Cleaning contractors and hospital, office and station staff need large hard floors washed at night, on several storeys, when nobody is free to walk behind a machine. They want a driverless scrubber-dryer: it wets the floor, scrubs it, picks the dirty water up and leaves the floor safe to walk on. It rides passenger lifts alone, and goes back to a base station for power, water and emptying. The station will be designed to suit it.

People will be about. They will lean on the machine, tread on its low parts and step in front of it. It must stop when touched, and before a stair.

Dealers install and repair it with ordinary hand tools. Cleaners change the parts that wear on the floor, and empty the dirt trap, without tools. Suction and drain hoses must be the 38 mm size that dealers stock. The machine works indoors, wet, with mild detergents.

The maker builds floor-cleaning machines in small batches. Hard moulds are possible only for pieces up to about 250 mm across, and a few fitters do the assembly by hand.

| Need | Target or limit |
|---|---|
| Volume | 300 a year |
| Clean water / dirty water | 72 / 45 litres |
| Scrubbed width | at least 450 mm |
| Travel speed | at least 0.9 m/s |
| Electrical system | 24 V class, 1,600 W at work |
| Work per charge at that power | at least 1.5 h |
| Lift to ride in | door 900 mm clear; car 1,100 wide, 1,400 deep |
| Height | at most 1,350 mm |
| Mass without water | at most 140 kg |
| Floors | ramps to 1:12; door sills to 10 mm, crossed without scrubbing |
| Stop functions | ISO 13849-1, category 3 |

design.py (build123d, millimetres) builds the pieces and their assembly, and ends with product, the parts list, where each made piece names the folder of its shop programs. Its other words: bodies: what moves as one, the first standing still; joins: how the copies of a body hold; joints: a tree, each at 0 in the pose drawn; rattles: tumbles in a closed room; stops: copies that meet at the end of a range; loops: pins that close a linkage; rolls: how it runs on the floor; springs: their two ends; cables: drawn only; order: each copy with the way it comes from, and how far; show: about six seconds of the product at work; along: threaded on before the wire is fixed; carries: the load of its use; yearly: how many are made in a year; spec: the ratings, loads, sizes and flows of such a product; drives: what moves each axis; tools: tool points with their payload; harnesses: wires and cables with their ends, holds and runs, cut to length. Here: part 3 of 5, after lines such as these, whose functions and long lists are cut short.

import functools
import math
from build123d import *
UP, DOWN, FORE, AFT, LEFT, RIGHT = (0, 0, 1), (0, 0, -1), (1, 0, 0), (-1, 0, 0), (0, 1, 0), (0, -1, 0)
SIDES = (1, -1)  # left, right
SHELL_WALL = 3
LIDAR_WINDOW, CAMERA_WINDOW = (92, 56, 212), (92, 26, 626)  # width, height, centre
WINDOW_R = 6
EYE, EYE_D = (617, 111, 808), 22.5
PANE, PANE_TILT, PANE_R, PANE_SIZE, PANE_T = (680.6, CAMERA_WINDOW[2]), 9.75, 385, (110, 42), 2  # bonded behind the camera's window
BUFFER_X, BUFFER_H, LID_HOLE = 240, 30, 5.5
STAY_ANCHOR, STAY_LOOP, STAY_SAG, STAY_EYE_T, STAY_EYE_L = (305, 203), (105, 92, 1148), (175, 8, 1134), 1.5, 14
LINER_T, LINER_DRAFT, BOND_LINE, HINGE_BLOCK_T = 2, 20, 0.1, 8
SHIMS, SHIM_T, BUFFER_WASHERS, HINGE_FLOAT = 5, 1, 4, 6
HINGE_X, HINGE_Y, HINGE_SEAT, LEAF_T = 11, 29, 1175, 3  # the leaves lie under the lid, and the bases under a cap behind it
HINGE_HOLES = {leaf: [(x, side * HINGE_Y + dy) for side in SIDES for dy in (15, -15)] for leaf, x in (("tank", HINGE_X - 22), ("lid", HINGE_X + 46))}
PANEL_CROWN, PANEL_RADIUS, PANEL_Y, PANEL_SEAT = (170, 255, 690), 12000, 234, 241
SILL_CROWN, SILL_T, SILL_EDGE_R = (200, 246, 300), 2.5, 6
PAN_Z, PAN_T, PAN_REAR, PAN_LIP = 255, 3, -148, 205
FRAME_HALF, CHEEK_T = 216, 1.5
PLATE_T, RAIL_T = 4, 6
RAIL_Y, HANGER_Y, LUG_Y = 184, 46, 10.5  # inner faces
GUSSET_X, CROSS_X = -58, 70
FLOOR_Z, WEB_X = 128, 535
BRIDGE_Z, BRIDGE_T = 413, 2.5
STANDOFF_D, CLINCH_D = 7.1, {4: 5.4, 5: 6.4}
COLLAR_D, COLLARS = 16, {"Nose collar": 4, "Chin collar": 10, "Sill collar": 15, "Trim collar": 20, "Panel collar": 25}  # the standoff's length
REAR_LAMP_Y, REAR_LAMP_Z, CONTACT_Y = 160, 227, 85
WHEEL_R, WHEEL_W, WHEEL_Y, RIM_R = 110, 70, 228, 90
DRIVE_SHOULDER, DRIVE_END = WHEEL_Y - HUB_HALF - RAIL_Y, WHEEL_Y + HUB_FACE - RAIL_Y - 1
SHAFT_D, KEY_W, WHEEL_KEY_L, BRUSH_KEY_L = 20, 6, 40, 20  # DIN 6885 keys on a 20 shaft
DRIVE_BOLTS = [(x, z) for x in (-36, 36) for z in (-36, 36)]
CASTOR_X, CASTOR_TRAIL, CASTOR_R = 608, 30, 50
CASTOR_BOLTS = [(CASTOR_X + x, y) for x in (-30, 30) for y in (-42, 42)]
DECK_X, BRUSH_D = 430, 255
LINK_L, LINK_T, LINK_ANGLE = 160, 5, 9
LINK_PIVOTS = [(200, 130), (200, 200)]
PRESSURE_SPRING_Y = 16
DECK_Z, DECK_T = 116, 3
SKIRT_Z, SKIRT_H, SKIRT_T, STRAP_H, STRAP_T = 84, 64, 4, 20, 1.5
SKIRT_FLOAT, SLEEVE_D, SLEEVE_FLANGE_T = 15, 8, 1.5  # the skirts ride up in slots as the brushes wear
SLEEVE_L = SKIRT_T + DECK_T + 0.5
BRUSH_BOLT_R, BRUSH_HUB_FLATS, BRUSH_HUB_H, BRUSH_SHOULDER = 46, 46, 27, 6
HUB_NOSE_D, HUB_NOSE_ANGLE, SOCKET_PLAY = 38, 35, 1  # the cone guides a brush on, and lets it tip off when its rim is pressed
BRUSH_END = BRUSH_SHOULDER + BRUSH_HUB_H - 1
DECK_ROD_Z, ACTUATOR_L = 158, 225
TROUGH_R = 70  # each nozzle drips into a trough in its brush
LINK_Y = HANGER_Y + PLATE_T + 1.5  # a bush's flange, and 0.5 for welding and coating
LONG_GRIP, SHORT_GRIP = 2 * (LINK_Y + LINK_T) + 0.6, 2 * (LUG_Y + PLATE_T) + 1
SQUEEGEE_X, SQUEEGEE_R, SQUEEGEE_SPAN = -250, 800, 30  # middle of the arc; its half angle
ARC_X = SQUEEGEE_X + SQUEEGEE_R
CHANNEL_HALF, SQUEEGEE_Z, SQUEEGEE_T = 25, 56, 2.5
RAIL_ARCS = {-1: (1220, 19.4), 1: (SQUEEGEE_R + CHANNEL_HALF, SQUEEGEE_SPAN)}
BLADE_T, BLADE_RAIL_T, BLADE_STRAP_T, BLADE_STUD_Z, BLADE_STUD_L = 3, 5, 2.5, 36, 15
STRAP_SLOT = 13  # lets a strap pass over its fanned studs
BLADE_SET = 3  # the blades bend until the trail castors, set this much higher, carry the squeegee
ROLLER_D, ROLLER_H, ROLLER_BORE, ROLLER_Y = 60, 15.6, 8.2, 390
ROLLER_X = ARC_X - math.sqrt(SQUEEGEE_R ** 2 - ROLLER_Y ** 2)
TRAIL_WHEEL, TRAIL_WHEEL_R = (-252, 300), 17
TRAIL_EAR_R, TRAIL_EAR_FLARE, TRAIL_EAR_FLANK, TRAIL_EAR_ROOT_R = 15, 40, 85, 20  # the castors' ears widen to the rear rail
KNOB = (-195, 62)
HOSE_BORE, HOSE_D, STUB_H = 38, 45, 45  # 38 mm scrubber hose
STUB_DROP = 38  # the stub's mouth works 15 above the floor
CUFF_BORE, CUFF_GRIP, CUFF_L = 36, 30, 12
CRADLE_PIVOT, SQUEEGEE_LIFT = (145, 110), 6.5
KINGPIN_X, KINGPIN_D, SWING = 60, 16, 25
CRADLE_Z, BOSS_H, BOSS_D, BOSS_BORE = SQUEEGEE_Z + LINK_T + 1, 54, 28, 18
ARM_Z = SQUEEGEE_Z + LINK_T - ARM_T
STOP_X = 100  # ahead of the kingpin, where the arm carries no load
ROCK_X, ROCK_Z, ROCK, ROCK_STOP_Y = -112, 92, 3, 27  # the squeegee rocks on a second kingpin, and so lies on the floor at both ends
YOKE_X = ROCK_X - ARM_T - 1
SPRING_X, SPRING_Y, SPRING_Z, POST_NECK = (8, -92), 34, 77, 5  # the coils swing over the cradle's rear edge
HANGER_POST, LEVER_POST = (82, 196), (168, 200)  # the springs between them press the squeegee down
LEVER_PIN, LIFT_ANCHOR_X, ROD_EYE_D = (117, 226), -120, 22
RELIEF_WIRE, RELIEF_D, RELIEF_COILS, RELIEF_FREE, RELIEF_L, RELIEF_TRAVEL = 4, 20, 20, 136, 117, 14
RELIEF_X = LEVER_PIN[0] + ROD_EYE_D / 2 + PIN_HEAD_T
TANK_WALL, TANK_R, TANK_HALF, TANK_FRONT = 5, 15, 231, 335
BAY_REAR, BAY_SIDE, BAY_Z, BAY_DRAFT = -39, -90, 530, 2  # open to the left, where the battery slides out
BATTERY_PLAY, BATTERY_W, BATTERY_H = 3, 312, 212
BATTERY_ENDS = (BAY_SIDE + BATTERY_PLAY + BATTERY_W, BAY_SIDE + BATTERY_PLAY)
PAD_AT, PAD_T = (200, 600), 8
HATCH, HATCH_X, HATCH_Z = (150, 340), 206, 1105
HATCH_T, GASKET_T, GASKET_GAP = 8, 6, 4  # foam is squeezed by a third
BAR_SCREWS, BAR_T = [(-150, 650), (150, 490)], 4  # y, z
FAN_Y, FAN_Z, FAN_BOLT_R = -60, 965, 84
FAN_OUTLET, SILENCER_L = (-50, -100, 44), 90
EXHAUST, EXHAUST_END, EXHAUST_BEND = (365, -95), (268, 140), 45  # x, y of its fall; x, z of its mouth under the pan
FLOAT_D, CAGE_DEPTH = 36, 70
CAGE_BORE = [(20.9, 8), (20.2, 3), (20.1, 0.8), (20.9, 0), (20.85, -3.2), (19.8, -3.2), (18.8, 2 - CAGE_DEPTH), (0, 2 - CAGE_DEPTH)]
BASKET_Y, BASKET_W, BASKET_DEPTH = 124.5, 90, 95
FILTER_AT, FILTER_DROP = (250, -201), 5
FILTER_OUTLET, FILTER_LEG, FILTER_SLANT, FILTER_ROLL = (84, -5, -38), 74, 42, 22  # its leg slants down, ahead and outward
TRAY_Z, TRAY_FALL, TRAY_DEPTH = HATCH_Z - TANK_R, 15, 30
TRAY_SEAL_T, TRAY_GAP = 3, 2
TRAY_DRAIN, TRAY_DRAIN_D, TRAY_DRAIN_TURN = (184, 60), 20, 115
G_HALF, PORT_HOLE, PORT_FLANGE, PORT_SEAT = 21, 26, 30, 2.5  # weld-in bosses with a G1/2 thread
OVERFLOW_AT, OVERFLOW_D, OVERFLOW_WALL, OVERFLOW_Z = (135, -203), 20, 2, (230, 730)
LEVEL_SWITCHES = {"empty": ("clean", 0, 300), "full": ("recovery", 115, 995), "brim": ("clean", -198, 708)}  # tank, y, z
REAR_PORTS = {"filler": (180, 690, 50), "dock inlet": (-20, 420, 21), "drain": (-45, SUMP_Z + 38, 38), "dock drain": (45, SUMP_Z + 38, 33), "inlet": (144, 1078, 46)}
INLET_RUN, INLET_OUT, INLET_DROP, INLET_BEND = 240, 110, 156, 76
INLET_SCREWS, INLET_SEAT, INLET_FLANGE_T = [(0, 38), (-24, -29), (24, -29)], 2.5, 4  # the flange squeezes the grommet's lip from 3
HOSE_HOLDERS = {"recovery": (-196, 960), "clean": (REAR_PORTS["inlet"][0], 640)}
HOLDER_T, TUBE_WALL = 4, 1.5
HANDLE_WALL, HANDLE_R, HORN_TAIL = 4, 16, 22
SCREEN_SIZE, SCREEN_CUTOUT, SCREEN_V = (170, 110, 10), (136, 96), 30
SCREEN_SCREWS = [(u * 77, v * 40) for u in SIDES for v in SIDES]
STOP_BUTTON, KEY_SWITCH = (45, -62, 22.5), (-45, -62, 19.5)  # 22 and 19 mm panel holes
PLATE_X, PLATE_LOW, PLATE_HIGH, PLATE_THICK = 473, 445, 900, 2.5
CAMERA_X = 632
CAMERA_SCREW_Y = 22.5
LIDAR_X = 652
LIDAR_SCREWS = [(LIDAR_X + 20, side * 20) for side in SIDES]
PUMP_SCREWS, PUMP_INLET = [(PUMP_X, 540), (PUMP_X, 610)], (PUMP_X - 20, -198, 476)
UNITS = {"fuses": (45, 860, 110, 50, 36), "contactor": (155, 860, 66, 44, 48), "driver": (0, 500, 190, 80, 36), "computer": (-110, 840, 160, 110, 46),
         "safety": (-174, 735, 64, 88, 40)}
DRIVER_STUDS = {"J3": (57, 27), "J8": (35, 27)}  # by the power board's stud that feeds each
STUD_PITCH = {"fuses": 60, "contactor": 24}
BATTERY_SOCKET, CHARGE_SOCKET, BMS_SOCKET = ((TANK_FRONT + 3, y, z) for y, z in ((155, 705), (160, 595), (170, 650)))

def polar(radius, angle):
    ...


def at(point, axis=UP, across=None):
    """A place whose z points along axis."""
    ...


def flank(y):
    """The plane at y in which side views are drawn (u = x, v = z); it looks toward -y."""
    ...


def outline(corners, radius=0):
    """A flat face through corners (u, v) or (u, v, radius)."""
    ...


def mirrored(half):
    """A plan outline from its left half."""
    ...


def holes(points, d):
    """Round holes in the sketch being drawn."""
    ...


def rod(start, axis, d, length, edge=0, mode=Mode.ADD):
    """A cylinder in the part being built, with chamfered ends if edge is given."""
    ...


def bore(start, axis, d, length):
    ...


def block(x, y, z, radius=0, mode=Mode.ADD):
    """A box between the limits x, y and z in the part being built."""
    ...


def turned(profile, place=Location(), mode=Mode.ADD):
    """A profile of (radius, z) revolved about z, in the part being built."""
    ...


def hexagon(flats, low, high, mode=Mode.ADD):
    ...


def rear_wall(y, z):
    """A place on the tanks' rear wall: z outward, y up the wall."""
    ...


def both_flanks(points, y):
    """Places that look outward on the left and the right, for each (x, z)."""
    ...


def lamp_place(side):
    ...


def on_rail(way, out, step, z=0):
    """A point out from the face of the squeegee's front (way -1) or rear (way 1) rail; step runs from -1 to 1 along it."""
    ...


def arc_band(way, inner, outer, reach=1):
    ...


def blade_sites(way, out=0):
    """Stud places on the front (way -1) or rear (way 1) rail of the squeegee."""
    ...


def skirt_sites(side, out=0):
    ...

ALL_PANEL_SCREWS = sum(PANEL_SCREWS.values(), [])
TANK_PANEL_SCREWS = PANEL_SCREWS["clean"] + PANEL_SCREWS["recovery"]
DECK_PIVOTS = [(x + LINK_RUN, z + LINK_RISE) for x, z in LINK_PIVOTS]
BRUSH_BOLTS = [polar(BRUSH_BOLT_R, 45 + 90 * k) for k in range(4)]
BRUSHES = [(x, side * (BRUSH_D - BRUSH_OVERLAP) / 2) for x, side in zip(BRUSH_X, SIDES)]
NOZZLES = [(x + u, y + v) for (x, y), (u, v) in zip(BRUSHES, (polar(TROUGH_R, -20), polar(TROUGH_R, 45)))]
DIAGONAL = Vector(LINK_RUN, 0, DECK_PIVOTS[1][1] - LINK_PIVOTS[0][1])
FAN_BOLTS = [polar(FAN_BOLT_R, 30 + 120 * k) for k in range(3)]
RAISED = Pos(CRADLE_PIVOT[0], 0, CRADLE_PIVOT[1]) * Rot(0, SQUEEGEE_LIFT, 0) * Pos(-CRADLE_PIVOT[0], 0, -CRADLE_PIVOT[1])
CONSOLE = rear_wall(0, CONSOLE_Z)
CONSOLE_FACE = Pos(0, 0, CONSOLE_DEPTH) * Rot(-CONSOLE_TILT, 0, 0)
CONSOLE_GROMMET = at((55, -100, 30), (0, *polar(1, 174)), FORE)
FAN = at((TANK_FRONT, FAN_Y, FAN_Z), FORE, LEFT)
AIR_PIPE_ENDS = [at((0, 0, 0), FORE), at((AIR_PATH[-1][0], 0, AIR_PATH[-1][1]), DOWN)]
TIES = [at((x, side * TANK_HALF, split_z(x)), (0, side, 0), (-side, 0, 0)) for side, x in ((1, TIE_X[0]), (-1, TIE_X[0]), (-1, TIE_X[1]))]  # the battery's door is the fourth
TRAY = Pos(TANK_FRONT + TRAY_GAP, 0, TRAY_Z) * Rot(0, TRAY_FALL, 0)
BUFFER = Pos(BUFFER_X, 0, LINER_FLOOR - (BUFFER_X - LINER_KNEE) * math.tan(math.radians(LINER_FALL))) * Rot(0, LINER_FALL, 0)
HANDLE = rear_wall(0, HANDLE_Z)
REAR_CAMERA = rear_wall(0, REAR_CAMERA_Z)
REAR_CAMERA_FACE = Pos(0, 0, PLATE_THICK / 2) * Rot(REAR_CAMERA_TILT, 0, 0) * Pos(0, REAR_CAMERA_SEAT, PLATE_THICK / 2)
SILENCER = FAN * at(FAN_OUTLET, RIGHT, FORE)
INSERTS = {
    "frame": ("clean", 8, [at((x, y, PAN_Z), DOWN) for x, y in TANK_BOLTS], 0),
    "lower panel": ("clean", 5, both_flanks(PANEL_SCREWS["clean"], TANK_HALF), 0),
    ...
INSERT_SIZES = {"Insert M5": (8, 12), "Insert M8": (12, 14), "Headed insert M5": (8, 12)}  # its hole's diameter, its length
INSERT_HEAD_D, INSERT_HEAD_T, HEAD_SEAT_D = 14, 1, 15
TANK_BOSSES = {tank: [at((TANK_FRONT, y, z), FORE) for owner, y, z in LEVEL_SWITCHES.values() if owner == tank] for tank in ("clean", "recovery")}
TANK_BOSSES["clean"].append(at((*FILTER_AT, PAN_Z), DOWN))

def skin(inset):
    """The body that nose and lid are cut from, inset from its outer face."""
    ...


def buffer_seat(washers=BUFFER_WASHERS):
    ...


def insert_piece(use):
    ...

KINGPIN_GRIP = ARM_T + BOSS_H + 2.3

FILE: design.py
def make_squeegee_top():
    with BuildPart() as top:
        x, y = TRAIL_WHEEL
        ear = outline([(0, 0, TRAIL_EAR_R), *(polar(TRAIL_EAR_FLANK, side * TRAIL_EAR_FLARE) for side in SIDES)])
        apex, aim = TRAIL_EAR_R / math.sin(math.radians(TRAIL_EAR_FLARE)), math.degrees(math.atan2(y, ARC_X - x))
        with BuildSketch(Plane.XY.offset(SQUEEGEE_Z)) as plan:
            add(arc_band(1, -2 * CHANNEL_HALF, 0, 1.01))
            add(outline(mirrored([(SQUEEGEE_X + 10, 120), (KNOB[0] + 13, KNOB[1] + 18, 10)])))
            for side in SIDES:
                add(Pos(x, side * y) * Rot(0, 0, -side * aim) * Pos(-apex, 0) * ear)
                fillet(plan.vertices().sort_by_distance((x, side * y, 0))[2:4], TRAIL_EAR_ROOT_R)
            holes([(SQUEEGEE_X, 0)], HOSE_BORE + 0.3)
            holes([(u, side * v) for u, v in (KNOB, TRAIL_WHEEL) for side in SIDES], 8.5)
            holes([(ROLLER_X, side * ROLLER_Y) for side in SIDES], 6.4)
        extrude(amount=-SQUEEGEE_T)
    return top.part


def squeegee_strip(way, out, thickness, low, high, hole=0, slot=0):
    """A rolled strip at the front (way -1) or rear (way 1), out from the face of the suction channel."""
    with BuildPart() as strip:
        with BuildSketch(Plane.XY.offset(low)):
            add(arc_band(way, out, out + thickness))
        extrude(amount=high - low)
        for site in map(Plane, blade_sites(way, out + thickness + 1) if hole else []):
            with BuildSketch(Plane(site.origin, x_dir=UP, z_dir=site.z_dir)):
                if slot:
                    SlotCenterToCenter(slot, hole, rotation=90)
                else:
                    Circle(hole / 2)
            extrude(amount=-thickness - 2, mode=Mode.SUBTRACT)
    return strip.part


def make_front_rail():
    return squeegee_strip(-1, -BLADE_RAIL_T, BLADE_RAIL_T, 26, SQUEEGEE_Z - SQUEEGEE_T)


def make_rear_rail():
    return squeegee_strip(1, -BLADE_RAIL_T, BLADE_RAIL_T, 26, SQUEEGEE_Z - SQUEEGEE_T)


def make_front_blade():
    with BuildPart() as blade:
        add(squeegee_strip(-1, 0, BLADE_T, 0, 52, 5.5))
        # Notches let the water into the channel
        for k in range(-4, 5):
            with Locations(Pos(on_rail(-1, 0, k / 5)) * Rot(0, 0, -k / 5 * RAIL_ARCS[-1][1])):
                Box(12, 6, 20, mode=Mode.SUBTRACT)
    return blade.part


def make_rear_blade():
    return squeegee_strip(1, 0, BLADE_T, 0, 52, 5.5)


def make_front_strap():
    return squeegee_strip(-1, BLADE_T, BLADE_STRAP_T, 26, 46, 5.5, STRAP_SLOT)


def make_rear_strap():
    return squeegee_strip(1, BLADE_T, BLADE_STRAP_T, 26, 46, 5.5, STRAP_SLOT)


def make_hose_stub():
    with BuildPart() as stub:
        turned([(HOSE_BORE / 2 - TUBE_WALL, -STUB_DROP), (HOSE_BORE / 2, -STUB_DROP), (HOSE_BORE / 2, STUB_H), (HOSE_BORE / 2 - TUBE_WALL, STUB_H)])
    return stub.part


def make_end_roller():
    with BuildPart() as roller:
        turned([(ROLLER_BORE / 2, 0), (ROLLER_D / 2, 0), (ROLLER_D / 2, ROLLER_H - 2), (ROLLER_D / 2 - 2, ROLLER_H), (ROLLER_BORE / 2, ROLLER_H)])
    return roller.part


# ---------------------------------------------------------------- Bought units
def make_drive_case():  # right-angle gearmotor with brake and encoder; z is its output axis
    with BuildPart() as case:
        with BuildSketch():
            RectangleRounded(102, 102, 14)
        extrude(amount=-76)
        rod((0, 0, -2), UP, 50, 6, 0.5)
        rod((48, 0, -42), FORE, 78, 142, 2)
        rod((188, 0, -42), FORE, 68, 44, 3)
        block((204, 212), (-50, 50), (-46, -38), 2)  # brake release
        bore((0, 0, 4), DOWN, 28.1, 64)
        for x, y in DRIVE_BOLTS:
            bore((x, y, 0), DOWN, 8, 16)
    return case.part


def output_shaft(inside, shoulder, end, key):
    with BuildPart() as shaft:
        turned([(0, inside), (14, inside), (14, shoulder), (9.99, shoulder), (9.99, end - 1), (9, end), (0, end)])
        block((6.5, 11), (-KEY_W / 2, KEY_W / 2), (shoulder + 3, shoulder + 3 + key), mode=Mode.SUBTRACT)
        bore((0, 0, end), DOWN, 8, 19)
    return shaft.part


def make_drive_shaft():
    return output_shaft(-59.9, DRIVE_SHOULDER, DRIVE_END, WHEEL_KEY_L)


def make_brush_case():  # in-line gearmotor; its output points along +z
    with BuildPart() as case:
        turned([(0, 3), (29.5, 3), (30, 2.5), (30, 0), (58, 0), (58, -46, 5), (47, -46), (47, -205, 4), (22, -205), (22, -218, 2), (0, -218)])
        rod((40, 0, -190), FORE, 16, 16, 1)
        bore((0, 0, 3), DOWN, 28.1, 43)
        for x, y in BRUSH_BOLTS:
            bore((x, y, 0), DOWN, 8, 16)
    return case.part


def make_brush_shaft():
    return output_shaft(-39.9, BRUSH_SHOULDER, BRUSH_END, BRUSH_KEY_L)


def parallel_key(length):
    with BuildPart() as key:
        block((6.5, 6.5 + KEY_W), (-KEY_W / 2, KEY_W / 2), (3, 3 + length))
    return key.part


def make_brush():
    """A 10 inch disc brush, bristles toward +z; z = 0 is the floor of its socket."""
    with BuildPart() as brush:
        r = BRUSH_D / 2
        turned([(15, -17), (45, -17), (r - 6, -9), (r - 6, 4), (r - 9, 4), (r, 33), (58, 33), (62, 4), (30, 4), (28, 7), (15, 7)])
        bore((0, 0, 0), UP, 40, 3)
        turned([(TROUGH_R - 8, -17), (TROUGH_R + 6, -17), (TROUGH_R + 6, -6), (TROUGH_R - 8, -6)], mode=Mode.SUBTRACT)
        with PolarLocations(TROUGH_R + 2, 6):
            Hole(3.5)
        hexagon(BRUSH_HUB_FLATS + SOCKET_PLAY, -17, 0, Mode.SUBTRACT)
        turned([(0, -17), (28, -17), (23, -13), (0, -13)], mode=Mode.SUBTRACT)
        with Locations((0, 0, 20)):
            with PolarLocations(95, 36):
                Box(80, 3, 30, mode=Mode.SUBTRACT)
    return brush.part


def make_actuator_case():  # the rear eye is at its origin and the rod leaves along +z
    with BuildPart() as case:
        rod((0, -10, 0), LEFT, 20, 20)
        block((-10, 10), (-10, 10), (0, 18))
        block((-20, 62), (-21, 21), (15, 55), 5)
        rod((0, 0, 50), UP, 32, 146, 2)
        rod((41, 0, 50), UP, 37, 82, 2)
        bore((0, -10, 0), LEFT, 10.05, 20)
        bore((0, 0, 70), UP, 20.1, 130)
    return case.part


def make_actuator_rod():
    with BuildPart() as ram:
        rod((0, 0, 0), DOWN, 20, 154, 1)
        rod((0, -9.5, 0), LEFT, ROD_EYE_D, 19)
        bore((0, -11, 0), LEFT, 10.05, 22)
    return ram.part


def make_castor_plate():
    with BuildPart() as plate:
        with BuildSketch(Plane.XY.offset(FLOOR_Z)):
            with Locations((CASTOR_X, 0)):
                RectangleRounded(82, 106, 10)
            holes(CASTOR_BOLTS, 9)
        extrude(amount=-3)
        turned([(0, 0), (8, 0), (8, -15.1), (12, -15.1), (12, -18), (0, -18)], Pos(CASTOR_X, 0, FLOOR_Z - 3))
    return plate.part


def make_castor_fork():
    with BuildPart() as fork:
        axle, top = CASTOR_X - CASTOR_TRAIL, FLOOR_Z - 3
        rod((CASTOR_X, 0, top), DOWN, 70, 15, 3)
        with BuildSketch(flank(21), flank(-18)):
            add(outline([(CASTOR_X - 26, top - 12), (axle - 14, CASTOR_R - 12, 10), (axle + 10, CASTOR_R - 12, 10), (CASTOR_X + 26, top - 12)]))
        extrude(amount=3)
        rod((axle, -25, CASTOR_R), LEFT, 12, 50, 1)
        bore((CASTOR_X, 0, top), DOWN, 16.1, 15)
    return fork.part


def plain_wheel(radius, width, axle, shoulder):
    with BuildPart() as wheel:
        turned([(axle / 2, -width / 2), (radius, -width / 2, shoulder), (radius, width / 2, shoulder), (axle / 2, width / 2)])
    return wheel.part


def make_trail_fork():  # a rigid castor on an M8 stem, which sets the blades' deflection
    with BuildPart() as fork:
        block((-9, 9), (-10, 10), (9, 40), 1)
        block((-10, 10), (-7.5, 7.5), (0, 37), mode=Mode.SUBTRACT)
        bore((0, -11, TRAIL_WHEEL_R), LEFT, 6.1, 22)
        rod((0, 0, 39), UP, 8, 31)
    return fork.part


def make_trail_pin():  # the ball-lock pin is the wheel's axle, and pulls out by hand
    with BuildPart() as pin:
        turned([(0, -13), (2.5, -13), (3, -12.5), (3, 10), (6, 10), (6, 22), (0, 22)])
    return pin.part


def make_battery():
    with BuildPart() as battery:
        middle, top = (BAY_REAR + BATTERY_PLAY + TANK_FRONT) / 2, BAY_Z + BATTERY_H
        block((BAY_REAR + BATTERY_PLAY, TANK_FRONT), BATTERY_ENDS, (BAY_Z, top), 16)
        # A sunk handle at each end
        for side, y in zip(SIDES, BATTERY_ENDS):
            block((middle - 60, middle + 60), (y - side * 48, y + side * 10), (top - 50, top + 10), 6, Mode.SUBTRACT)
            rod((middle - 62, y - side * 12, top - 12), FORE, 16, 124)
        for (x, y, z), half in ((BATTERY_SOCKET, 28), (CHARGE_SOCKET, 19), (BMS_SOCKET, 12)):
            block((TANK_FRONT - 2, x), (y - half, y + half), (z - half / 2, z + half / 2), 1)
    return battery.part


def make_fan():  # two-stage bypass motor; its inlet faces -z
    with BuildPart() as fan:
        turned([(19, 4), (72, 4, 6), (72, 70, 6), (44, 70), (44, 148, 8), (0, 148), (0, 40), (19, 40)])
        for k, (x, y) in enumerate(FAN_BOLTS):
            with Locations(Rot(0, 0, 30 + 120 * k)):
                block((66, FAN_BOLT_R), (-8, 8), (8, 14))
            rod((x, y, 0), UP, 17, 14)
            bore((x, y, 0), UP, 5.5, 14)
        rod(FAN_OUTLET, LEFT, HOSE_BORE, 100, 1)
        bore(FAN_OUTLET, LEFT, 33, 110)
        bore((0, 0, 20), UP, 120, 40)
    return fan.part


def make_silencer():
    with BuildPart() as silencer:
        spigot = [(r, SILENCER_L + z) for r, z in ((19, 0), (19, 20), (19.7, 21), (18.5, 28), (17, 28))]
        turned([(18.4, -20), (23, -20), (30, 0, 4), (30, SILENCER_L, 6), *spigot, (17, 0), (18.4, 0)])
    return silencer.part


def scrubber_hose(line, bend):
    with BuildPart() as hose:
        with BuildLine() as path:
            FilletPolyline(*line, radius=bend)
        with BuildSketch(Plane(line[0])):
            Circle(HOSE_D / 2)
            Circle(HOSE_BORE / 2, mode=Mode.SUBTRACT)
        sweep(path=path.wire())
    return hose.part


def make_exhaust_hose():  # leads the wet air past the electrics and out to the floor behind the deck
    top, (x, y), (end_x, end_z) = (SILENCER * Pos(0, 0, SILENCER_L)).position, EXHAUST, EXHAUST_END
    return scrubber_hose([tuple(top), (top.X, top.Y, 735), (x, y, 675), (x, y, 215), (end_x, y, 215), (end_x, y, end_z)], EXHAUST_BEND)


def make_hose_cuff():  # on each end of the suction hose; it stretches over its tube
    with BuildPart() as cuff:
        turned([(HOSE_BORE / 2 + 0.6, -CUFF_GRIP), (HOSE_D / 2, -CUFF_GRIP), (HOSE_D / 2, CUFF_L), (CUFF_BORE / 2, CUFF_L), (CUFF_BORE / 2, 4 - CUFF_GRIP)])
    return cuff.part


def make_tank_boss():
    with BuildPart() as boss:
        r = PORT_HOLE / 2
        turned([(G_HALF / 2, PORT_SEAT), (PORT_FLANGE / 2, PORT_SEAT), (PORT_FLANGE / 2, 0), (r, 0), (r, -12), (r - 1, -13), (G_HALF / 2, -13)])
    return boss.part


def make_pump():  # diaphragm pump, head down, on the right cheek
    with BuildPart() as pump:
        (x, low), (_, high) = PUMP_SCREWS
        block((x - 20, x + 20), (-FRAME_HALF, -FRAME_HALF + 14), (low - 12, high + 12), 2)
        rod((x, -183, low - 10), UP, 44, 96, 3)
        block((x - 32, x + 30), (-210, -158), (low - 50, low - 6), 5)
        rod(PUMP_INLET, UP, 9, 16)
        bore((x, -158, low - 28), RIGHT, 13, 10)
        for _, z in PUMP_SCREWS:
            bore((x, -FRAME_HALF, z), LEFT, 5, 11)
    return pump.part


def make_solenoid_valve():  # its G1/4 nipple points along -z
    with BuildPart() as valve:
        block((-13, 13), (-13, 13), (0, 44), 3)
        rod((0, 0, 1), DOWN, 13, 10)
        rod((0, 0, 43), UP, 9, 15)
        rod((10, 0, 22), FORE, 30, 38, 2)
    return valve.part


def make_filter_nipple():  # turns in the strainer's head; a 24 spanner draws its sealing face onto the tank's boss
    with BuildPart() as nipple:
        rod((0, 0, 11), DOWN, G_HALF, 11 + PORT_SEAT)
        hexagon(24, -PORT_SEAT - 9, -PORT_SEAT)
        rod((0, 0, 0), DOWN, 18, 14 + FILTER_DROP)
        rod((0, 0, -14 - FILTER_DROP), DOWN, 14, 10)
        bore((0, 0, 11), DOWN, 10, 45)
    return nipple.part


def make_filter():
    """An angle cock and a Y-strainer on a swivel nipple under the clean tank; with the cap off its slanting leg, the cock drains the tank."""
    end, y, z = FILTER_OUTLET
    run = at((0, y, z), FORE, UP)
    leg = Pos(22, y, z) * Rot(-FILTER_ROLL, 0, 0) * Rot(0, 90 + FILTER_SLANT, 0)
    with BuildPart() as strainer:
        rod((0, 0, -14), DOWN, 20, 18, 1)
        turned([(0, -13), (16, -13, 5), (16, 14, 5), (7, 14), (7, 21), (4, 21), (4, 28), (0, 28)], at((0, y, z), RIGHT))
        turned([(0, 0), (10, 0), (10, end - 18), (4.5, end - 18), (4.5, end), (0, end)], run)
        turned([(0, 0), (9, 0), (9, 24), (12, 30), (12, FILTER_LEG - 12), (14, FILTER_LEG - 12), (14, FILTER_LEG - 8), (0, FILTER_LEG - 8)], leg)
        for place, flats in ((run * Pos(0, 0, end - 27), 22), (leg * Pos(0, 0, FILTER_LEG - 8), 19)):
            with BuildSketch(Plane(place)):
                RegularPolygon(flats / 2, 6, major_radius=False)
            extrude(amount=8)
        # The cock's ring handle
        with BuildSketch(Plane((0, y - 25, z), x_dir=FORE, z_dir=RIGHT)):
            Circle(18)
            Circle(13, mode=Mode.SUBTRACT)
            Rectangle(30, 10)
        extrude(amount=4)
        bore((0, 0, -14), DOWN, 14, 10)
        bore((0, 0, -14), DOWN, 12, 30)
        bore((0, y, z), FORE, 12, end - 22)
        bore((0, y, z), FORE, 6, end)
    return strainer.part


def nozzle(tee):  # a bulkhead elbow or run tee; its 2 mm jet shares the water evenly between the brushes
    with BuildPart() as fitting:
        block((-8, 8), (-8, 8), (0, 20), 1)
        rod((0, 0, -9), UP, 12, 10)
        rod((0, 0, 12), FORE, 9, 26)
        if tee:
            rod((0, 0, 19), UP, 9, 19)
        bore((0, 0, 12), FORE, 6, 26)
        bore((0, 0, -7), UP, 7, 45 if tee else 23)
        bore((0, 0, -9), UP, 2, 2)
    return fitting.part


def make_lid_buffer():
    with BuildPart() as buffer:
        turned([(0, -9), (2.5, -9), (2.5, 0), (10, 0), (7, -BUFFER_H - 1, 6), (0, -BUFFER_H - 1)], buffer_seat())
        split(bisect_by=Plane.XY.offset(HATCH_Z + GASKET_GAP + HATCH_T))
    return buffer.part


def make_bonding_stud():  # its head is bonded inside the lid's liner
    with BuildPart() as stud:
        turned([(0, 1.5), (11.5, 1.5), (11.5, 0), (2.5, 0), (2.5, -15.5), (2, -16), (0, -16)])
    return stud.part


def make_stay_eye():  # swaged on each end of the lid's stay
    with BuildPart() as eye:
        add(washer(5.4, 12, STAY_EYE_T))
        block((-STAY_EYE_L, -5), (-2.5, 2.5), (0, STAY_EYE_T))
    return eye.part


def make_tray_drain():  # an elbow, cemented in flush with the tray's floor
    with BuildPart() as elbow:
        r = TRAY_DRAIN_D / 2 - 0.05
        turned([(0, SHELL_WALL), (r, SHELL_WALL), (r, 0), (14, 0), (14, -3), (r, -3), (r, -26, 4), (0, -26)])
        rod((0, 0, -15), FORE, 11, 34)
        bore((0, 0, SHELL_WALL), DOWN, 15, 24)
        bore((0, 0, -15), FORE, 8, 34)
    return elbow.part

def make_filler():  # elbow neck with screw cap
    with BuildPart() as filler:
        rod((0, 0, -8), UP, 50, 44)
        rod((0, 0, 0), UP, 62, 4)
        rod((0, -27, 40), LEFT, 54, 72, 4)
        rod((0, 40, 40), LEFT, 64, 18, 3)
        bore((0, 0, -8), UP, 42, 50)
    return filler.part


def make_dock_inlet():  # coupling with a check valve
    with BuildPart() as inlet:
        turned([(6, -10), (10.5, -10), (10.5, 0), (16, 0), (16, 8), (12, 8), (12, 22), (20, 36), (17, 36), (6, 20)])
    return inlet.part


def make_drain_valve():  # motorised ball valve for the dock; its spout turns down, and drips clear of the rear camera
    with BuildPart() as valve:
        turned([(0, -14), (16.5, -14), (16.5, 0), (22, 0), (22, 56, 3), (0, 56)])
        block((-24, 24), (-66, -19), (6, 50), 5)
        for radius, start, mode in ((15, 56, Mode.ADD), (12.5, -14, Mode.SUBTRACT)):
            with BuildLine() as spout:
                FilletPolyline((0, 0, start), (0, 0, 100), (0, -40, 100), radius=24)
            with BuildSketch(Plane.XY.offset(start)):
                Circle(radius)
            sweep(path=spout.wire(), mode=mode)
    return valve.part


def drain_hose_line():
    """Down from the recovery tank, round, and up through its holder."""
    port, holder = Plane(rear_wall(*REAR_PORTS["drain"][:2])), Plane(rear_wall(*HOSE_HOLDERS["recovery"]))
    across = port.to_local_coords(holder.origin).X
    return [(0, 0, 4), (0, 0, INLET_OUT), (0, -233, INLET_OUT), (across, -233, INLET_OUT), (across, 262, INLET_OUT)]


def make_drain_hose():
    return scrubber_hose(drain_hose_line(), 70)


def make_drain_spigot():
    with BuildPart() as spigot:
        turned([(16, -8), (19, -8), (19, 0), (23, 0), (23, 4), (19, 4), (19, 24), (19.7, 25), (18.5, 32), (16, 32)])
    return spigot.part


def make_hose_clip():  # DIN 3017, drawn tight
    with BuildPart() as clip:
        add(washer(HOSE_D - 1, HOSE_D + 0.4, 9))
        block((-11, 11), (-33, -22.2), (-2, 11), 1)
        rod((10, -28, 4.5), FORE, 8, 8)
    return clip.part


def make_drain_cuff():
    """The soft pinch cuff and its stopper."""
    with BuildPart() as cuff:
        turned([(16, -20), (19, -20), (19, 0), (22.5, 0), (19, 82), (23, 82), (23, 98, 4), (0, 98), (0, 80), (16, 80)])
    return cuff.part


def grommet(hole, inner, sheet):
    with BuildPart() as ring:
        r = hole / 2
        turned([(inner / 2, 3, 1), (r + 3, 3, 1.5), (r + 3, 0), (r, 0), (r, -sheet), (r + 1.5, -sheet), (r, -sheet - 3), (inner / 2, -sheet - 3, 1)])
    return ring.part


def make_level_switch():
    with BuildPart() as switch:
        turned([(0, 12), (8, 12), (8, 0), (G_HALF / 2, 0), (G_HALF / 2, -14), (8.5, -16), (8.5, -70, 3), (0, -70)])
        hexagon(24, 0, 7)
    return switch.part


def make_float_ball():
    with BuildPart() as ball:
        Sphere(FLOAT_D / 2)
    return ball.part


def make_lidar():
    with BuildPart() as lidar:
        block((-30, 30), (-30, 30), (0, 46), 3)
        turned([(0, 40), (28, 40), (28, 50), (31, 54), (29, 105, 4), (0, 105)])
        rod((-28, 0, 28), AFT, 12, 12)
        for x, y in LIDAR_SCREWS:
            bore((x - LIDAR_X, y, 0), UP, 4, 9)
    return lidar.part


def make_camera():
    with BuildPart() as camera:
        with BuildSketch():
            RectangleRounded(90, 24, 6)
        extrude(amount=30)
        for x in (-30, -8, 14, 30):
            bore((x, 0, 30), DOWN, 9, 0.6)
        for side in SIDES:
            bore((side * CAMERA_SCREW_Y, 0, 0), UP, 3, 7)
    return camera.part


def make_sonar():
    with BuildPart() as sonar:
        turned([(0, 1), (8, 1), (8, 2), (13, 2, 1), (13, 0), (11, 0), (11, -18), (9, -20), (0, -20)])
    return sonar.part


def make_lamp():
    with BuildPart() as lamp:
        turned([(0, 18), (14, 18, 12), (14, 3), (15, 3), (15, 0), (11, 0), (11, -22), (0, -22)])
    return lamp.part


def make_drop_sensor():
    with BuildPart() as sensor:
        turned([(0, 3), (8, 3), (8, 4), (14, 4, 1), (14, 0), (11, 0), (11, -30), (0, -30)])
    return sensor.part


def make_stop_button():
    with BuildPart() as button:
        turned([(0, 30), (20, 30, 7), (20, 19), (10, 17), (10, 10), (15, 10), (15, 0), (11, 0), (11, -38), (0, -38)])
    return button.part


def make_key_switch():
    with BuildPart() as switch:
        turned([(0, 5), (12, 5, 2), (12, 0), (9.5, 0), (9.5, -30), (0, -30)])
        block((-1.2, 1.2), (-10, 10), (4, 28), 1)
    return switch.part


def ring_nut(thread):
    with BuildPart() as ring:
        hexagon(thread + 5, 0, 5)
        bore((0, 0, 0), UP, thread, 5)
    return ring.part


def make_screen():  # screwed on from behind the console's wall
    with BuildPart() as screen:
        (width, height), depth = SCREEN_CUTOUT, SCREEN_SIZE[2]
        with BuildSketch():
            RectangleRounded(*SCREEN_SIZE[:2], 8)
        extrude(amount=depth)
        with BuildSketch():
            RectangleRounded(width - 0.4, height - 0.4, WINDOW_R)
        extrude(amount=-24)
        block((-76, 76), (-43, 43), (depth - 0.6, depth), mode=Mode.SUBTRACT)
        for x, y in SCREEN_SCREWS:
            bore((x, y, 0), UP, 4, 8)
    return screen.part


def flanged_box(unit):
    """A cased unit with a screw at each end of its foot."""
    *_, width, height, depth = UNITS[unit]
    with BuildPart(mode=Mode.PRIVATE) as box:
        with BuildSketch():
            RectangleRounded(width, height, 4)
            holes([(side * (width / 2 - 6), 0) for side in SIDES], 4.5)
        extrude(amount=3)
        block((12 - width / 2, width / 2 - 12), (1 - height / 2, height / 2 - 1), (0, depth), 2)
    return box.part


def finned_box(unit):
    *_, width, height, depth = UNITS[unit]
    with BuildPart() as box:
        add(flanged_box(unit))
        with Locations((0, 0, depth)):
            with GridLocations(10, 0, width // 10 - 4, 1):
                Box(5, height - 50, 8, mode=Mode.SUBTRACT)
    return box.part


def make_traction_driver():
    with BuildPart() as driver:
        add(finned_box("driver"))
        for point in DRIVER_STUDS.values():
            rod((*point, UNITS["driver"][4]), UP, 5, 10)
    return driver.part


def make_safety_controller():
    with BuildPart() as controller:
        add(flanged_box("safety"))
    return controller.part


def studded_box(unit):
    with BuildPart() as box:
        add(flanged_box(unit))
        for side in SIDES:
            rod((side * STUD_PITCH[unit] / 2, 0, UNITS[unit][4]), UP, 6, 12)
    return box.part


def make_charge_contacts():  # two plated copper pads on an insulator
    with BuildPart() as contacts:
        block((-48, 48), (-18, 18), (0, 6), 2)
        block((-33, 33), (-18, 18), (0, 20), 2)
        for side in SIDES:
            block((side * 5, side * 29), (-14, 14), (19, 23), 1)
            bore((side * 40, 0, 0), UP, 5.5, 6)
        rod((0, 0, 1), DOWN, 20, 9)
    return contacts.part


def make_tie_mount():
    with BuildPart() as mount:
        block((-9.5, 9.5), (-9.5, 9.5), (0, 1.5))
        block((-4, 4), (-4, 4), (1.5, 4.5))
        for x, y in ((2.2, 4), (4, 2.2)):
            block((-x, x), (-y, y), (1.5, 3.2), mode=Mode.SUBTRACT)
    return mount.part


def make_cable_saddle():
    with BuildPart() as saddle:
        block((-7, 19), (-6, 6), (0, 1.5))
        block((8, 18), (-4, 4), (1.5, 4.5))
        block((8, 18), (-2.2, 2.2), (1.5, 3.2), mode=Mode.SUBTRACT)
        bore((0, 0, 0), UP, 5.5, 1.5)
    return saddle.part


def extension_spring(length, wire, coil, pin):
    with BuildPart() as spring:
        r = (coil - wire) / 2
        seat = r - (wire + pin) / 2
        turned([(r - wire / 2, seat + r), (coil / 2, seat + r), (coil / 2, length - seat - r), (r - wire / 2, length - seat - r)])
        for z, way in ((seat, 1), (length - seat, -1)):
            with BuildSketch(Plane.XY.offset(z)):
                with Locations((0, r)):
                    Circle(wire / 2)
            revolve(axis=Axis((0, 0, z), (-way, 0, 0)), revolution_arc=200)
            rod((0, r, z), (0, 0, way), 0.9 * wire, r + 1)
    return spring.part


def make_spring_post(height):
    with BuildPart() as post:
        neck = [(4.5, height - 1.4), (POST_NECK / 2, height - 1.4), (POST_NECK / 2, height + 1.4), (4.5, height + 1.4)]
        turned([(0, -5), (2.5, -5), (2.5, 0), (4.5, 0), *neck, (4.5, height + 3), (0, height + 3)])
    return post.part


def make_knob():
    with BuildPart() as knob:
        turned([(0, -18), (4, -18), (4, 0), (8, 0), (8, 10), (16, 12), (16, 22, 3), (0, 22)])
        with Locations((0, 0, 17)):
            with PolarLocations(18, 6):
                Cylinder(5, 16, mode=Mode.SUBTRACT)
    return knob.part


def hinge_leaf(moving):
    """One half of a torque hinge about y; the fixed half has the pin, a stop at 90 degrees, and slots that set the lid fore and aft."""
    with BuildPart() as leaf:
        if moving:
            block((6.5, 60), (-28, 28), (-6, -3), 1)
            block((0, 8), (-13.8, 13.8), (-6, -3))
            rod((0, -13.8, 0), LEFT, 11.6, 27.6)
            bore((0, -14, 0), LEFT, 6, 28)
        else:
            block((-30, -6.5), (-28, 28), (-6, -3), 1)
            rod((0, -27, 0), LEFT, 6, 54)
            for side in SIDES:
                block((-8, 0), (side * 14, side * 27), (-6, -3))
                rod((0, side * 14, 0), (0, side, 0), 11.6, 14)
                block((-2, 3), (side * 15, side * 27), (0, 9))
        with BuildSketch(Plane.XY.offset(-6)):
            with Locations(*[(HINGE_HOLES["lid" if moving else "tank"][0][0] - HINGE_X, side * 15) for side in SIDES]):
                if moving:
                    Circle(2.75)
                else:
                    SlotCenterToCenter(HINGE_FLOAT, 5.5)
        extrude(amount=3, mode=Mode.SUBTRACT)
    return leaf.part


# ---------------------------------------------------------------- Standard parts
def bush(inner, outer, flange, length, collar=1):
    """A flanged plain bush: the flange lies on z = 0 and the sleeve points to -z."""
    with BuildPart() as sleeve:
        turned([(inner / 2, collar), (flange / 2, collar), (flange / 2, 0), (outer / 2, 0), (outer / 2, -length), (inner / 2, -length)])
    return sleeve.part


def button_screw(d, length):  # ISO 7380
    head, height, socket = {3: (5.7, 1.65, 2), 4: (7.6, 2.2, 2.5), 5: (9.5, 2.75, 3), 8: (14, 4.4, 5)}[d]
    with BuildPart() as screw:
        with BuildSketch(Plane.XZ):
            with BuildLine():
                Polyline((0.2 * head, height), (0, height), (0, -length), (d / 2 - 0.5, -length), (d / 2, 0.5 - length), (d / 2, 0), (head / 2, 0), (head / 2, 0.15 * height))
                RadiusArc((0.2 * head, height), (head / 2, 0.15 * height), 0.6 * head)
            make_face()
        revolve()
        hexagon(socket, 0.4 * height, height, Mode.SUBTRACT)
    return screw.part


def make_flange_screw():  # ISO 7380-2 M5x8
    with BuildPart() as screw:
        add(button_screw(5, 8))
        rod((0, 0, 0), UP, 11.8, 1)
    return screw.part


def make_stop_screw():  # ISO 4762 M6x14
    with BuildPart() as screw:
        turned([(0, 6), (5, 6), (5, 0), (3, 0), (3, -14), (0, -14)])
        hexagon(5, 2.7, 6, Mode.SUBTRACT)
    return screw.part


def make_shoulder_screw():  # ISO 7379, shoulder 8 x 16, M6
    with BuildPart() as screw:
        turned([(0, 21.5), (6.5, 21.5), (6.5, 16), (4, 16), (4, 0), (3, 0), (3, -11), (0, -11)])
        hexagon(4, 18.5, 21.5, Mode.SUBTRACT)
    return screw.part


def nut(d, flats, height, collar=0):
    with BuildPart() as piece:
        hexagon(flats, 0, height)
        if collar:
            turned([(0, height), (0.47 * flats, height), (0.4 * flats, height + collar), (0, height + collar)])
        bore((0, 0, 0), UP, d, height + collar)
    return piece.part


def make_thumb_nut():  # DIN 466 M5
    with BuildPart() as piece:
        turned([(2.5, 0), (5, 0), (5, 6.5), (10, 6.5), (10, 11.5), (2.5, 11.5)])
    return piece.part


def make_thumb_screw():  # flat and knurled, M5x20
    with BuildPart() as screw:
        turned([(0, 4), (10, 4), (10, 0), (2.5, 0), (2.5, -19.5), (2, -20), (0, -20)])
    return screw.part


def make_blade_stud():  # ISO 13918 PT
    with BuildPart() as piece:
        turned([(0, 0), (2.5, 0), (2.5, BLADE_STUD_L - 0.5), (2, BLADE_STUD_L), (0, BLADE_STUD_L)])
    return piece.part


def washer(inner, outer, thickness):
    with BuildPart() as piece:
        turned([(inner / 2, 0), (outer / 2, 0), (outer / 2, thickness), (inner / 2, thickness)])
    return piece.part


def cover_collar(piece):  # pushed over its standoff, down to the cheek
    return washer(STANDOFF_D - 0.1, COLLAR_D, COLLARS[piece] - CHEEK_T)


def e_clip(groove, outer, thickness):  # DIN 6799
    with BuildPart() as clip:
        add(washer(groove, outer, thickness))
        block((0, outer), (-0.43 * groove, 0.43 * groove), (0, thickness), mode=Mode.SUBTRACT)
    return clip.part


def clinch_nut(d, outer):
    with BuildPart() as piece:
        turned([(d / 2, -0.9), (CLINCH_D[d] / 2, -0.9), (CLINCH_D[d] / 2, 0), (outer / 2, 0), (outer / 2, 2), (d / 2, 2)])
    return piece.part


def tank_insert(piece, d, headed=False):
    """A brass insert with a lead-in, pressed in hot."""
    hole, length = INSERT_SIZES[piece]
    r = hole / 2 + 0.03
    with BuildPart() as insert:
        turned([(d / 2, 0), (r, 0), (r, 1 - length), (r - 0.4, -length), (d / 2, -length)])
        if headed:
            turned([(d / 2, 0), (INSERT_HEAD_D / 2, 0), (INSERT_HEAD_D / 2, -INSERT_HEAD_T), (d / 2, -INSERT_HEAD_T)])
    return insert.part


# ---------------------------------------------------------------- Where the copies stand
def lifted(places, height):
    return [place * Pos(0, 0, height) for place in places]


def raised(places):
    return [RAISED * place for place in places]


def pair(x, y, z):
    return [Pos(x, side * y, z) for side in SIDES]


def on_inserts(label, grip=0):
    *_, places, proud = INSERTS[label]
    return lifted(places, proud + grip)


def pins(points, grip):
    return [at((x, -grip / 2, z), LEFT, FORE) for x, z in points]


def inside_nose(y, z):
    point, normal = skin(SHELL_WALL).find_intersection_points(Axis((900, y, z), AFT))[0]
    return at(point - normal * 0.1, -normal, normal.cross(Vector(RIGHT)))


HERE = [Location()]
OVER = Rot(180, 0, 0)
DRIVES = both_flanks([(0, WHEEL_R)], RAIL_Y)
WHEELS = lifted(DRIVES, WHEEL_Y - RAIL_Y)
BRUSH_DRIVES = [at((x, y, DECK_Z), DOWN, FORE) for x, y in BRUSHES]
NOZZLE_WAY = Vector(NOZZLES[0]) - Vector(NOZZLES[1])
LINKS = [place * Rot(0, -LINK_ANGLE, 0) for x, z in LINK_PIVOTS for place in pair(x, LINK_Y + LINK_T / 2, z)]
DECK_ANCHOR = (DECK_X, DECK_ROD_Z + ACTUATOR_L)
LIFT_EYE = Vector(LIFT_ANCHOR_X, 0, PAN_Z - PAN_T - (BRIDGE_Z - DECK_ANCHOR[1]))
LEVER_EYE = (RAISED * Pos(LEVER_PIN[0], 0, LEVER_PIN[1])).position
LIFT_WAY = (LEVER_EYE - LIFT_EYE).normalized()
LONG_PINS = {"frame": pins(LINK_PIVOTS, LONG_GRIP), "deck": pins(DECK_PIVOTS, LONG_GRIP), "cradle": pins([CRADLE_PIVOT], LONG_GRIP)}
SHORT_PINS = {"bridge": pins([DECK_ANCHOR], SHORT_GRIP), "deck lug": pins([(DECK_X, DECK_ROD_Z)], SHORT_GRIP),
              "pan": pins([(LIFT_EYE.X, LIFT_EYE.Z)], SHORT_GRIP), "lever": pins([(LEVER_EYE.X, LEVER_EYE.Z)], SHORT_GRIP)}
LUG_MIDDLE = LUG_Y + PLATE_T / 2
POST_H = (HANGER_Y - LUG_Y - PLATE_T) / 2
DOWN_PULL = (RAISED * Pos(LEVER_POST[0], 0, LEVER_POST[1])).position - Vector(HANGER_POST[0], 0, HANGER_POST[1])
KINGPINS = raised([Pos(KINGPIN_X, 0, ARM_Z), at((ROCK_X, 0, ROCK_Z), AFT, DOWN)])  # for swing and for rock
BOSSES = lifted(KINGPINS, CRADLE_Z - ARM_Z)
RELIEF = RAISED * at((RELIEF_X, 0, LEVER_PIN[1]), FORE, LEFT)
ROLLERS = raised(pair(ROLLER_X, ROLLER_Y, SQUEEGEE_Z))
TRAIL_FORKS = raised(pair(*TRAIL_WHEEL, BLADE_SET))
LAMPS = {"nose": [lamp_place(side) for side in SIDES], "rear": [at((PAN_REAR, side * REAR_LAMP_Y, REAR_LAMP_Z), AFT, LEFT) for side in SIDES]}
EYES = [at((EYE[0], side * EYE[1], EYE[2]), FORE) for side in SIDES]
SWITCHES = [CONSOLE * CONSOLE_FACE * Pos(u, v) for u, v, _ in (STOP_BUTTON, KEY_SWITCH)]
SCREEN = CONSOLE * CONSOLE_FACE * Pos(0, SCREEN_V)
CONTACTS = at((PAN_REAR, CONTACT_Y, REAR_LAMP_Z), AFT, LEFT)
CAMERAS = [at((CAMERA_X, 0, CAMERA_WINDOW[2]), FORE, LEFT), REAR_CAMERA * REAR_CAMERA_FACE]
SOLENOID = at((PUMP_SCREWS[0][0], -158, PUMP_SCREWS[0][1] - 28), LEFT, UP)
PORTS = {name: rear_wall(y, z) for name, (y, z, _) in REAR_PORTS.items()}
CUFFS = [RAISED * Pos(SQUEEGEE_X, 0, SQUEEGEE_Z + STUB_H), PORTS["inlet"] * at((0, -INLET_DROP, INLET_OUT), RIGHT, FORE)]

# Adhesive cable tie mounts, by the face they stick to: its copy, its normal, and the points
UNDER_PAN, PLATE_BACK = PAN_Z - PAN_T, PLATE_X - PLATE_THICK
MOUNTS = {
    "plate": ("Electrics plate-1", FORE, [(PLATE_X, y, z) for y, z in ((135, 470), (-182, 470), (-3, 670), (-3, 605), (122, 565))]),
    "plate back": ("Electrics plate-1", AFT, [(PLATE_BACK, y, z) for y, z in ((20, 715), (75, 880), (-60, 480), (185, 886), (185, 715), (185, 545))]),
    "bridge front": ("Bridge-1", FORE, [(DECK_X + 20 + BRIDGE_T / 2, y, BRIDGE_Z + 16) for y in (70, -70)]),
    "bridge back": ("Bridge-1", AFT, [(DECK_X - 20 - BRIDGE_T / 2, y, BRIDGE_Z + 16) for y in (0, 36)]),
    "bridge": ("Bridge-1", DOWN, [(DECK_X, side * 70, BRIDGE_Z) for side in SIDES]),
    "pan": ("Pan-1", DOWN, [(x, side * 34, UNDER_PAN) for side in SIDES for x in (305, 188, 71, -46)]),
    "left rail": ("Rail-1", RIGHT, [(348, RAIL_Y, 225)]),
    "rail outside": ("Rail-1", LEFT, [(330, RAIL_Y + RAIL_T, 200)]),
    "right rail": ("Rail-2", LEFT, [(348, -RAIL_Y, 225)]),
    "left cheek": ("Cheek-1", RIGHT, [(x, FRAME_HALF, z) for x, z in ((512, 772), (428, 935), (518, 290))]),
    "cheek foot": ("Cheek-1", RIGHT, [(356, FRAME_HALF, 350), (462, FRAME_HALF, 290)]),
    "right cheek": ("Cheek-2", LEFT, [(518, -FRAME_HALF, z) for z in (380, 290)]),
    "floor": ("Nose floor-1", UP, [(x, y, FLOOR_Z + PLATE_T) for x, y in ((615, -108), (695, 0), (615, 108))]),
    "lip": ("Pan-1", FORE, [(PAN_REAR + PAN_T, y, PAN_LIP + 11) for y in (-75, 29)]),
    "web": ("Nose floor-1", FORE, [(WEB_X + PLATE_T, 0, 242)]),
    "camera bar": ("Camera bar-1", AFT, [(CAMERA_X - PLATE_THICK, -112, CAMERA_WINDOW[2])]),
}
NOSE_MOUNTS = [inside_nose(y, z) for y, z in ((0, 750), (-80, 675), (-70, 530), (0, 410))]

# Piece: its places, or its places by use
PLACES = {
    "Rail": pair(0, RAIL_Y + RAIL_T / 2, 0),
    "Gusset": [Pos(GUSSET_X, side * RAIL_Y, PAN_Z - PAN_T) * Rot(0, 0, 90 - 90 * side) for side in SIDES],
    "Hanger": pair(0, HANGER_Y + PLATE_T / 2, 0),
    "Anchor lug": {"pan": [p * OVER for p in pair(LIFT_EYE.X, LUG_MIDDLE, LIFT_EYE.Z)], "bridge": [p * OVER for p in pair(DECK_X, LUG_MIDDLE, DECK_ANCHOR[1])]},
    "Floor rib": pair(0, 66, 0),
    "Cheek": pair(0, FRAME_HALF + CHEEK_T / 2, 0),
    "Drive gearmotor": DRIVES,
    "Drive shaft": DRIVES,
    "Wheel hub": WHEELS,
    "Tyre": WHEELS,
    "Wheel key": lifted(DRIVES, DRIVE_SHOULDER),
    "Brush key": lifted(BRUSH_DRIVES, BRUSH_SHOULDER),
    "Shaft washer": {"wheel": lifted(DRIVES, DRIVE_END + 1), "brush": lifted(BRUSH_DRIVES, BRUSH_END + 1)},
    "Castor wheel": [at((CASTOR_X - CASTOR_TRAIL, 0, CASTOR_R), LEFT)],
    "Deck tower": pair(0, HANGER_Y + PLATE_T / 2, 0),
    "Deck lug": pair(DECK_X, LUG_MIDDLE, DECK_ROD_Z),
    "Deck link": LINKS,
    "Link bush": {"link": [link * at((x, -side * LINK_T / 2, 0), (0, -side, 0)) for link, side in zip(LINKS, SIDES * 2) for x in (0, LINK_L)],
                  "cradle": [place * OVER for place in both_flanks([CRADLE_PIVOT], LINK_Y)]},
    "Pivot pin": LONG_PINS,
    "Clevis pin": SHORT_PINS,
    "Pin clip": {use: lifted(places, grip) for kind, grip in ((LONG_PINS, LONG_GRIP), (SHORT_PINS, SHORT_GRIP)) for use, places in kind.items()},
    "Actuator": [at((DECK_X, 0, DECK_ANCHOR[1]), DOWN, FORE), at(LIFT_EYE, LIFT_WAY, Vector(LEFT).cross(LIFT_WAY))],
    "Actuator rod": [at((DECK_X, 0, DECK_ROD_Z), DOWN, FORE), at(LEVER_EYE, LIFT_WAY, Vector(LEFT).cross(LIFT_WAY))],
    "Brush gearmotor": BRUSH_DRIVES,
    "Brush shaft": BRUSH_DRIVES,
    "Brush hub": lifted(BRUSH_DRIVES, BRUSH_SHOULDER),
    "Brush": lifted(BRUSH_DRIVES, BRUSH_END + 1),
    "Brush magnet": lifted(BRUSH_DRIVES, BRUSH_END + 1),
    "Skirt": [Location(), Pos(0, 0, 2 * SKIRT_Z) * OVER],
    "Skirt strap": [Location(), Pos(0, 0, 2 * SKIRT_Z) * OVER],
    "Skirt sleeve": [place * OVER for side in SIDES for place in skirt_sites(side, SKIRT_T - SLEEVE_L)],
    "Elbow nozzle": [at((*NOZZLES[0], DECK_Z), UP, -NOZZLE_WAY)],
    "Tee nozzle": [at((*NOZZLES[1], DECK_Z), UP, NOZZLE_WAY)],
    "Ring nut M12": [Pos(x, y, DECK_Z - DECK_T - 5) for x, y in NOZZLES],
    "Pressure spring": [at((LINK_PIVOTS[0][0], side * PRESSURE_SPRING_Y, LINK_PIVOTS[0][1]), DIAGONAL, LEFT) for side in SIDES],
    **{name: [RAISED] for name in ("Cradle", "Swing arm", "Yoke", "Squeegee top", "Front rail", "Rear rail", "Front blade", "Rear blade", "Front strap", "Rear strap")},
    "Lever": raised(pair(0, LUG_MIDDLE, 0)),
    "Spring seat": lifted([RELIEF], RELIEF_L),
    "Relief plunger": [RELIEF],
    "Relief spring": [RELIEF],
    "Swivel boss": BOSSES,
    "Swivel bush": {use: [boss * OVER, boss * Pos(0, 0, BOSS_H)] for use, boss in zip(("swing", "rock"), BOSSES)},
    "Kingpin": KINGPINS,
    "Kingpin clip": lifted(KINGPINS, KINGPIN_GRIP),
    "Stop screw": {"swing": raised([Pos(STOP_X, 0, CRADLE_Z) * OVER]), "rock": raised([at((YOKE_X, ROCK_STOP_Y, ROCK_Z), FORE)])},
    "Side spring post": {"hanger": [place * OVER for place in both_flanks([HANGER_POST], HANGER_Y)], "lever": raised(both_flanks([LEVER_POST], LUG_Y + PLATE_T))},
    "Squeegee spring": [at((HANGER_POST[0], side * (HANGER_Y - POST_H), HANGER_POST[1]), DOWN_PULL, RIGHT) for side in SIDES],
    "Blade stud": raised([place for way in (-1, 1) for place in blade_sites(way)]),
    "Thumb nut": {"blades": raised([place for way in (-1, 1) for place in blade_sites(way, BLADE_T + BLADE_STRAP_T)]),
                  "skirts": [place * OVER for side in SIDES for place in skirt_sites(side, SKIRT_T - SLEEVE_L - SLEEVE_FLANGE_T)]},
    "Thumb screw": [place for side in SIDES for place in skirt_sites(side, SKIRT_T + STRAP_T)],
    "Short spring post": raised(pair(SPRING_X[0], SPRING_Y, CRADLE_Z + LINK_T)),
    "Tall spring post": raised(pair(SPRING_X[1], SPRING_Y, SQUEEGEE_Z + LINK_T)),
    "Centring spring": raised([at((SPRING_X[1], side * SPRING_Y, SPRING_Z), FORE, UP) for side in SIDES]),
    "Hose stub": raised([Pos(SQUEEGEE_X, 0, SQUEEGEE_Z)]),
    "End roller": lifted(ROLLERS, 0.2),
    "Shoulder screw": ROLLERS,
    "Lock nut M6": {"rollers": [place * OVER for place in lifted(ROLLERS, -SQUEEGEE_T)], "swing": raised([Pos(STOP_X, 0, CRADLE_Z + LINK_T)]),
                    "rock": raised([at((YOKE_X - LINK_T, ROCK_STOP_Y, ROCK_Z), AFT)])},
    "Trail castor fork": TRAIL_FORKS,
    "Trail castor wheel": [place * at((0, 0, TRAIL_WHEEL_R), LEFT) for place in TRAIL_FORKS],
    "Trail castor pin": [place * at((0, 0, TRAIL_WHEEL_R), (0, side, 0)) for place, side in zip(TRAIL_FORKS, SIDES)],
    "Nut M8": {"under": raised(pair(*TRAIL_WHEEL, SQUEEGEE_Z - SQUEEGEE_T - 6.8)), "over": raised(pair(*TRAIL_WHEEL, SQUEEGEE_Z))},
    "Weld nut": raised(pair(*KNOB, SQUEEGEE_Z - SQUEEGEE_T - 6.5)),
    "Star knob": {"squeegee": raised(pair(*KNOB, SQUEEGEE_Z + LINK_T)), "hatch": on_inserts("hatch", HATCH_T)},
    **{piece: {use: on_inserts(use) for use in INSERTS if insert_piece(use) == piece} for piece in INSERT_SIZES},
    "Tank washer": on_inserts("frame", PAN_T),
    "Large washer": {"ties": on_inserts("upper tie", STRAP_T), "door": on_inserts("lower door", PLATE_THICK) + on_inserts("upper door", PLATE_THICK),
                     "battery bar": on_inserts("battery bar", BAR_T), "tray": on_inserts("tray", TRAY_GAP + SHELL_WALL),
                     "relief": lifted([RELIEF], RELIEF_L + PLATE_T)},
    "Panel washer": {"panels": both_flanks(ALL_PANEL_SCREWS, PANEL_SEAT + SHELL_WALL), "buffer": [buffer_seat(BUFFER_WASHERS - k) for k in range(BUFFER_WASHERS)]},
    "Sill washer": on_inserts("sill", SILL_T),
    "Panel boss": both_flanks(TANK_PANEL_SCREWS, TANK_HALF),
    "Trim boss": on_inserts("trim"),
    "Tank tie": TIES,
    "Drip tray": [TRAY],
    "Tray drain": [TRAY * Pos(*TRAY_DRAIN, -TRAY_DEPTH) * Rot(0, 0, TRAY_DRAIN_TURN)],
    "Tank boss": TANK_BOSSES,
    "Overflow pipe": [Pos(*OVERFLOW_AT)],
    "Battery pad": [at((PAD_AT[0], y, PAD_AT[1]), (0, side, 0), FORE) for side, y in zip(SIDES, BATTERY_ENDS)],
    "Hatch gasket": [Pos(HATCH_X, 0, HATCH_Z + GASKET_GAP - GASKET_T)],
    "Hatch cover": [Pos(HATCH_X, 0, HATCH_Z + GASKET_GAP)],
    "Debris basket": [Pos(HATCH_X, BASKET_Y, HATCH_Z)],
    "Air pipe": [Pos(FAN.position)],
    "Float cage": [Pos(FAN.position + AIR_PIPE_ENDS[1].position)],
    "Float ball": [Pos(FAN.position + AIR_PIPE_ENDS[1].position) * Pos(0, 0, CAGE_BORE[-1][1] + FLOAT_D / 2)],
    "Fan gasket": lifted([FAN], GASKET_GAP - GASKET_T),
    "Suction fan": [FAN],
    "Silencer": [SILENCER],
    "Hose cuff": CUFFS,
    "Inlet pipe": [PORTS["inlet"]],
    "Inlet flange": lifted([PORTS["inlet"]], INLET_SEAT),
    "Inlet grommet": [PORTS["inlet"]],
    "Filler neck": [PORTS["filler"]],
    "Dock inlet": [PORTS["dock inlet"]],
    "Drain valve": lifted([PORTS["dock drain"]], 1.6),  # its washer is squeezed from 2
    "Valve washer": [PORTS["dock drain"]],
    "Drain spigot": [PORTS["drain"]],
    "Hose clip": {"drain": lifted([PORTS["drain"]], 10), "exhaust": lifted([SILENCER], SILENCER_L + 6), "inlet": lifted(CUFFS[1:], -18)},
    "Ring nut M33": lifted([PORTS["dock drain"]], -TANK_WALL - 5),
    "Drain hose": [PORTS["drain"]],
    "Drain cuff": [PORTS["drain"] * at(drain_hose_line()[-1], LEFT)],
    "Hose holder": [rear_wall(*point) for point in HOSE_HOLDERS.values()],
    "Level switch": [at((TANK_FRONT + PORT_SEAT, y, z), FORE) for _, y, z in LEVEL_SWITCHES.values()],
    "Water filter": [Pos(*FILTER_AT, PAN_Z - FILTER_DROP)],
    "Filter nipple": [Pos(*FILTER_AT, PAN_Z)],
    "Solenoid valve": [SOLENOID],
    "Handle": [HANDLE],
    "Handle sleeve": on_inserts("handle", HORN_TAIL),
    "Camera pane": [Pos(PANE[0], 0, PANE[1]) * Rot(0, -PANE_TILT, 0) * Pos(-PANE_R, 0, 0)],
    "Bonding stud": lifted([BUFFER], LINER_T),
    "Console": [CONSOLE],
    "Console grommet": [CONSOLE * CONSOLE_GROMMET],
    "Touchscreen": [SCREEN],
    "Washer M4": [SCREEN * Pos(u, v, -SHELL_WALL) * OVER for u, v in SCREEN_SCREWS],
    "Stop button": SWITCHES[:1],
    "Key switch": SWITCHES[1:],
    "Ring nut M19": lifted(SWITCHES[1:], -SHELL_WALL - 5),
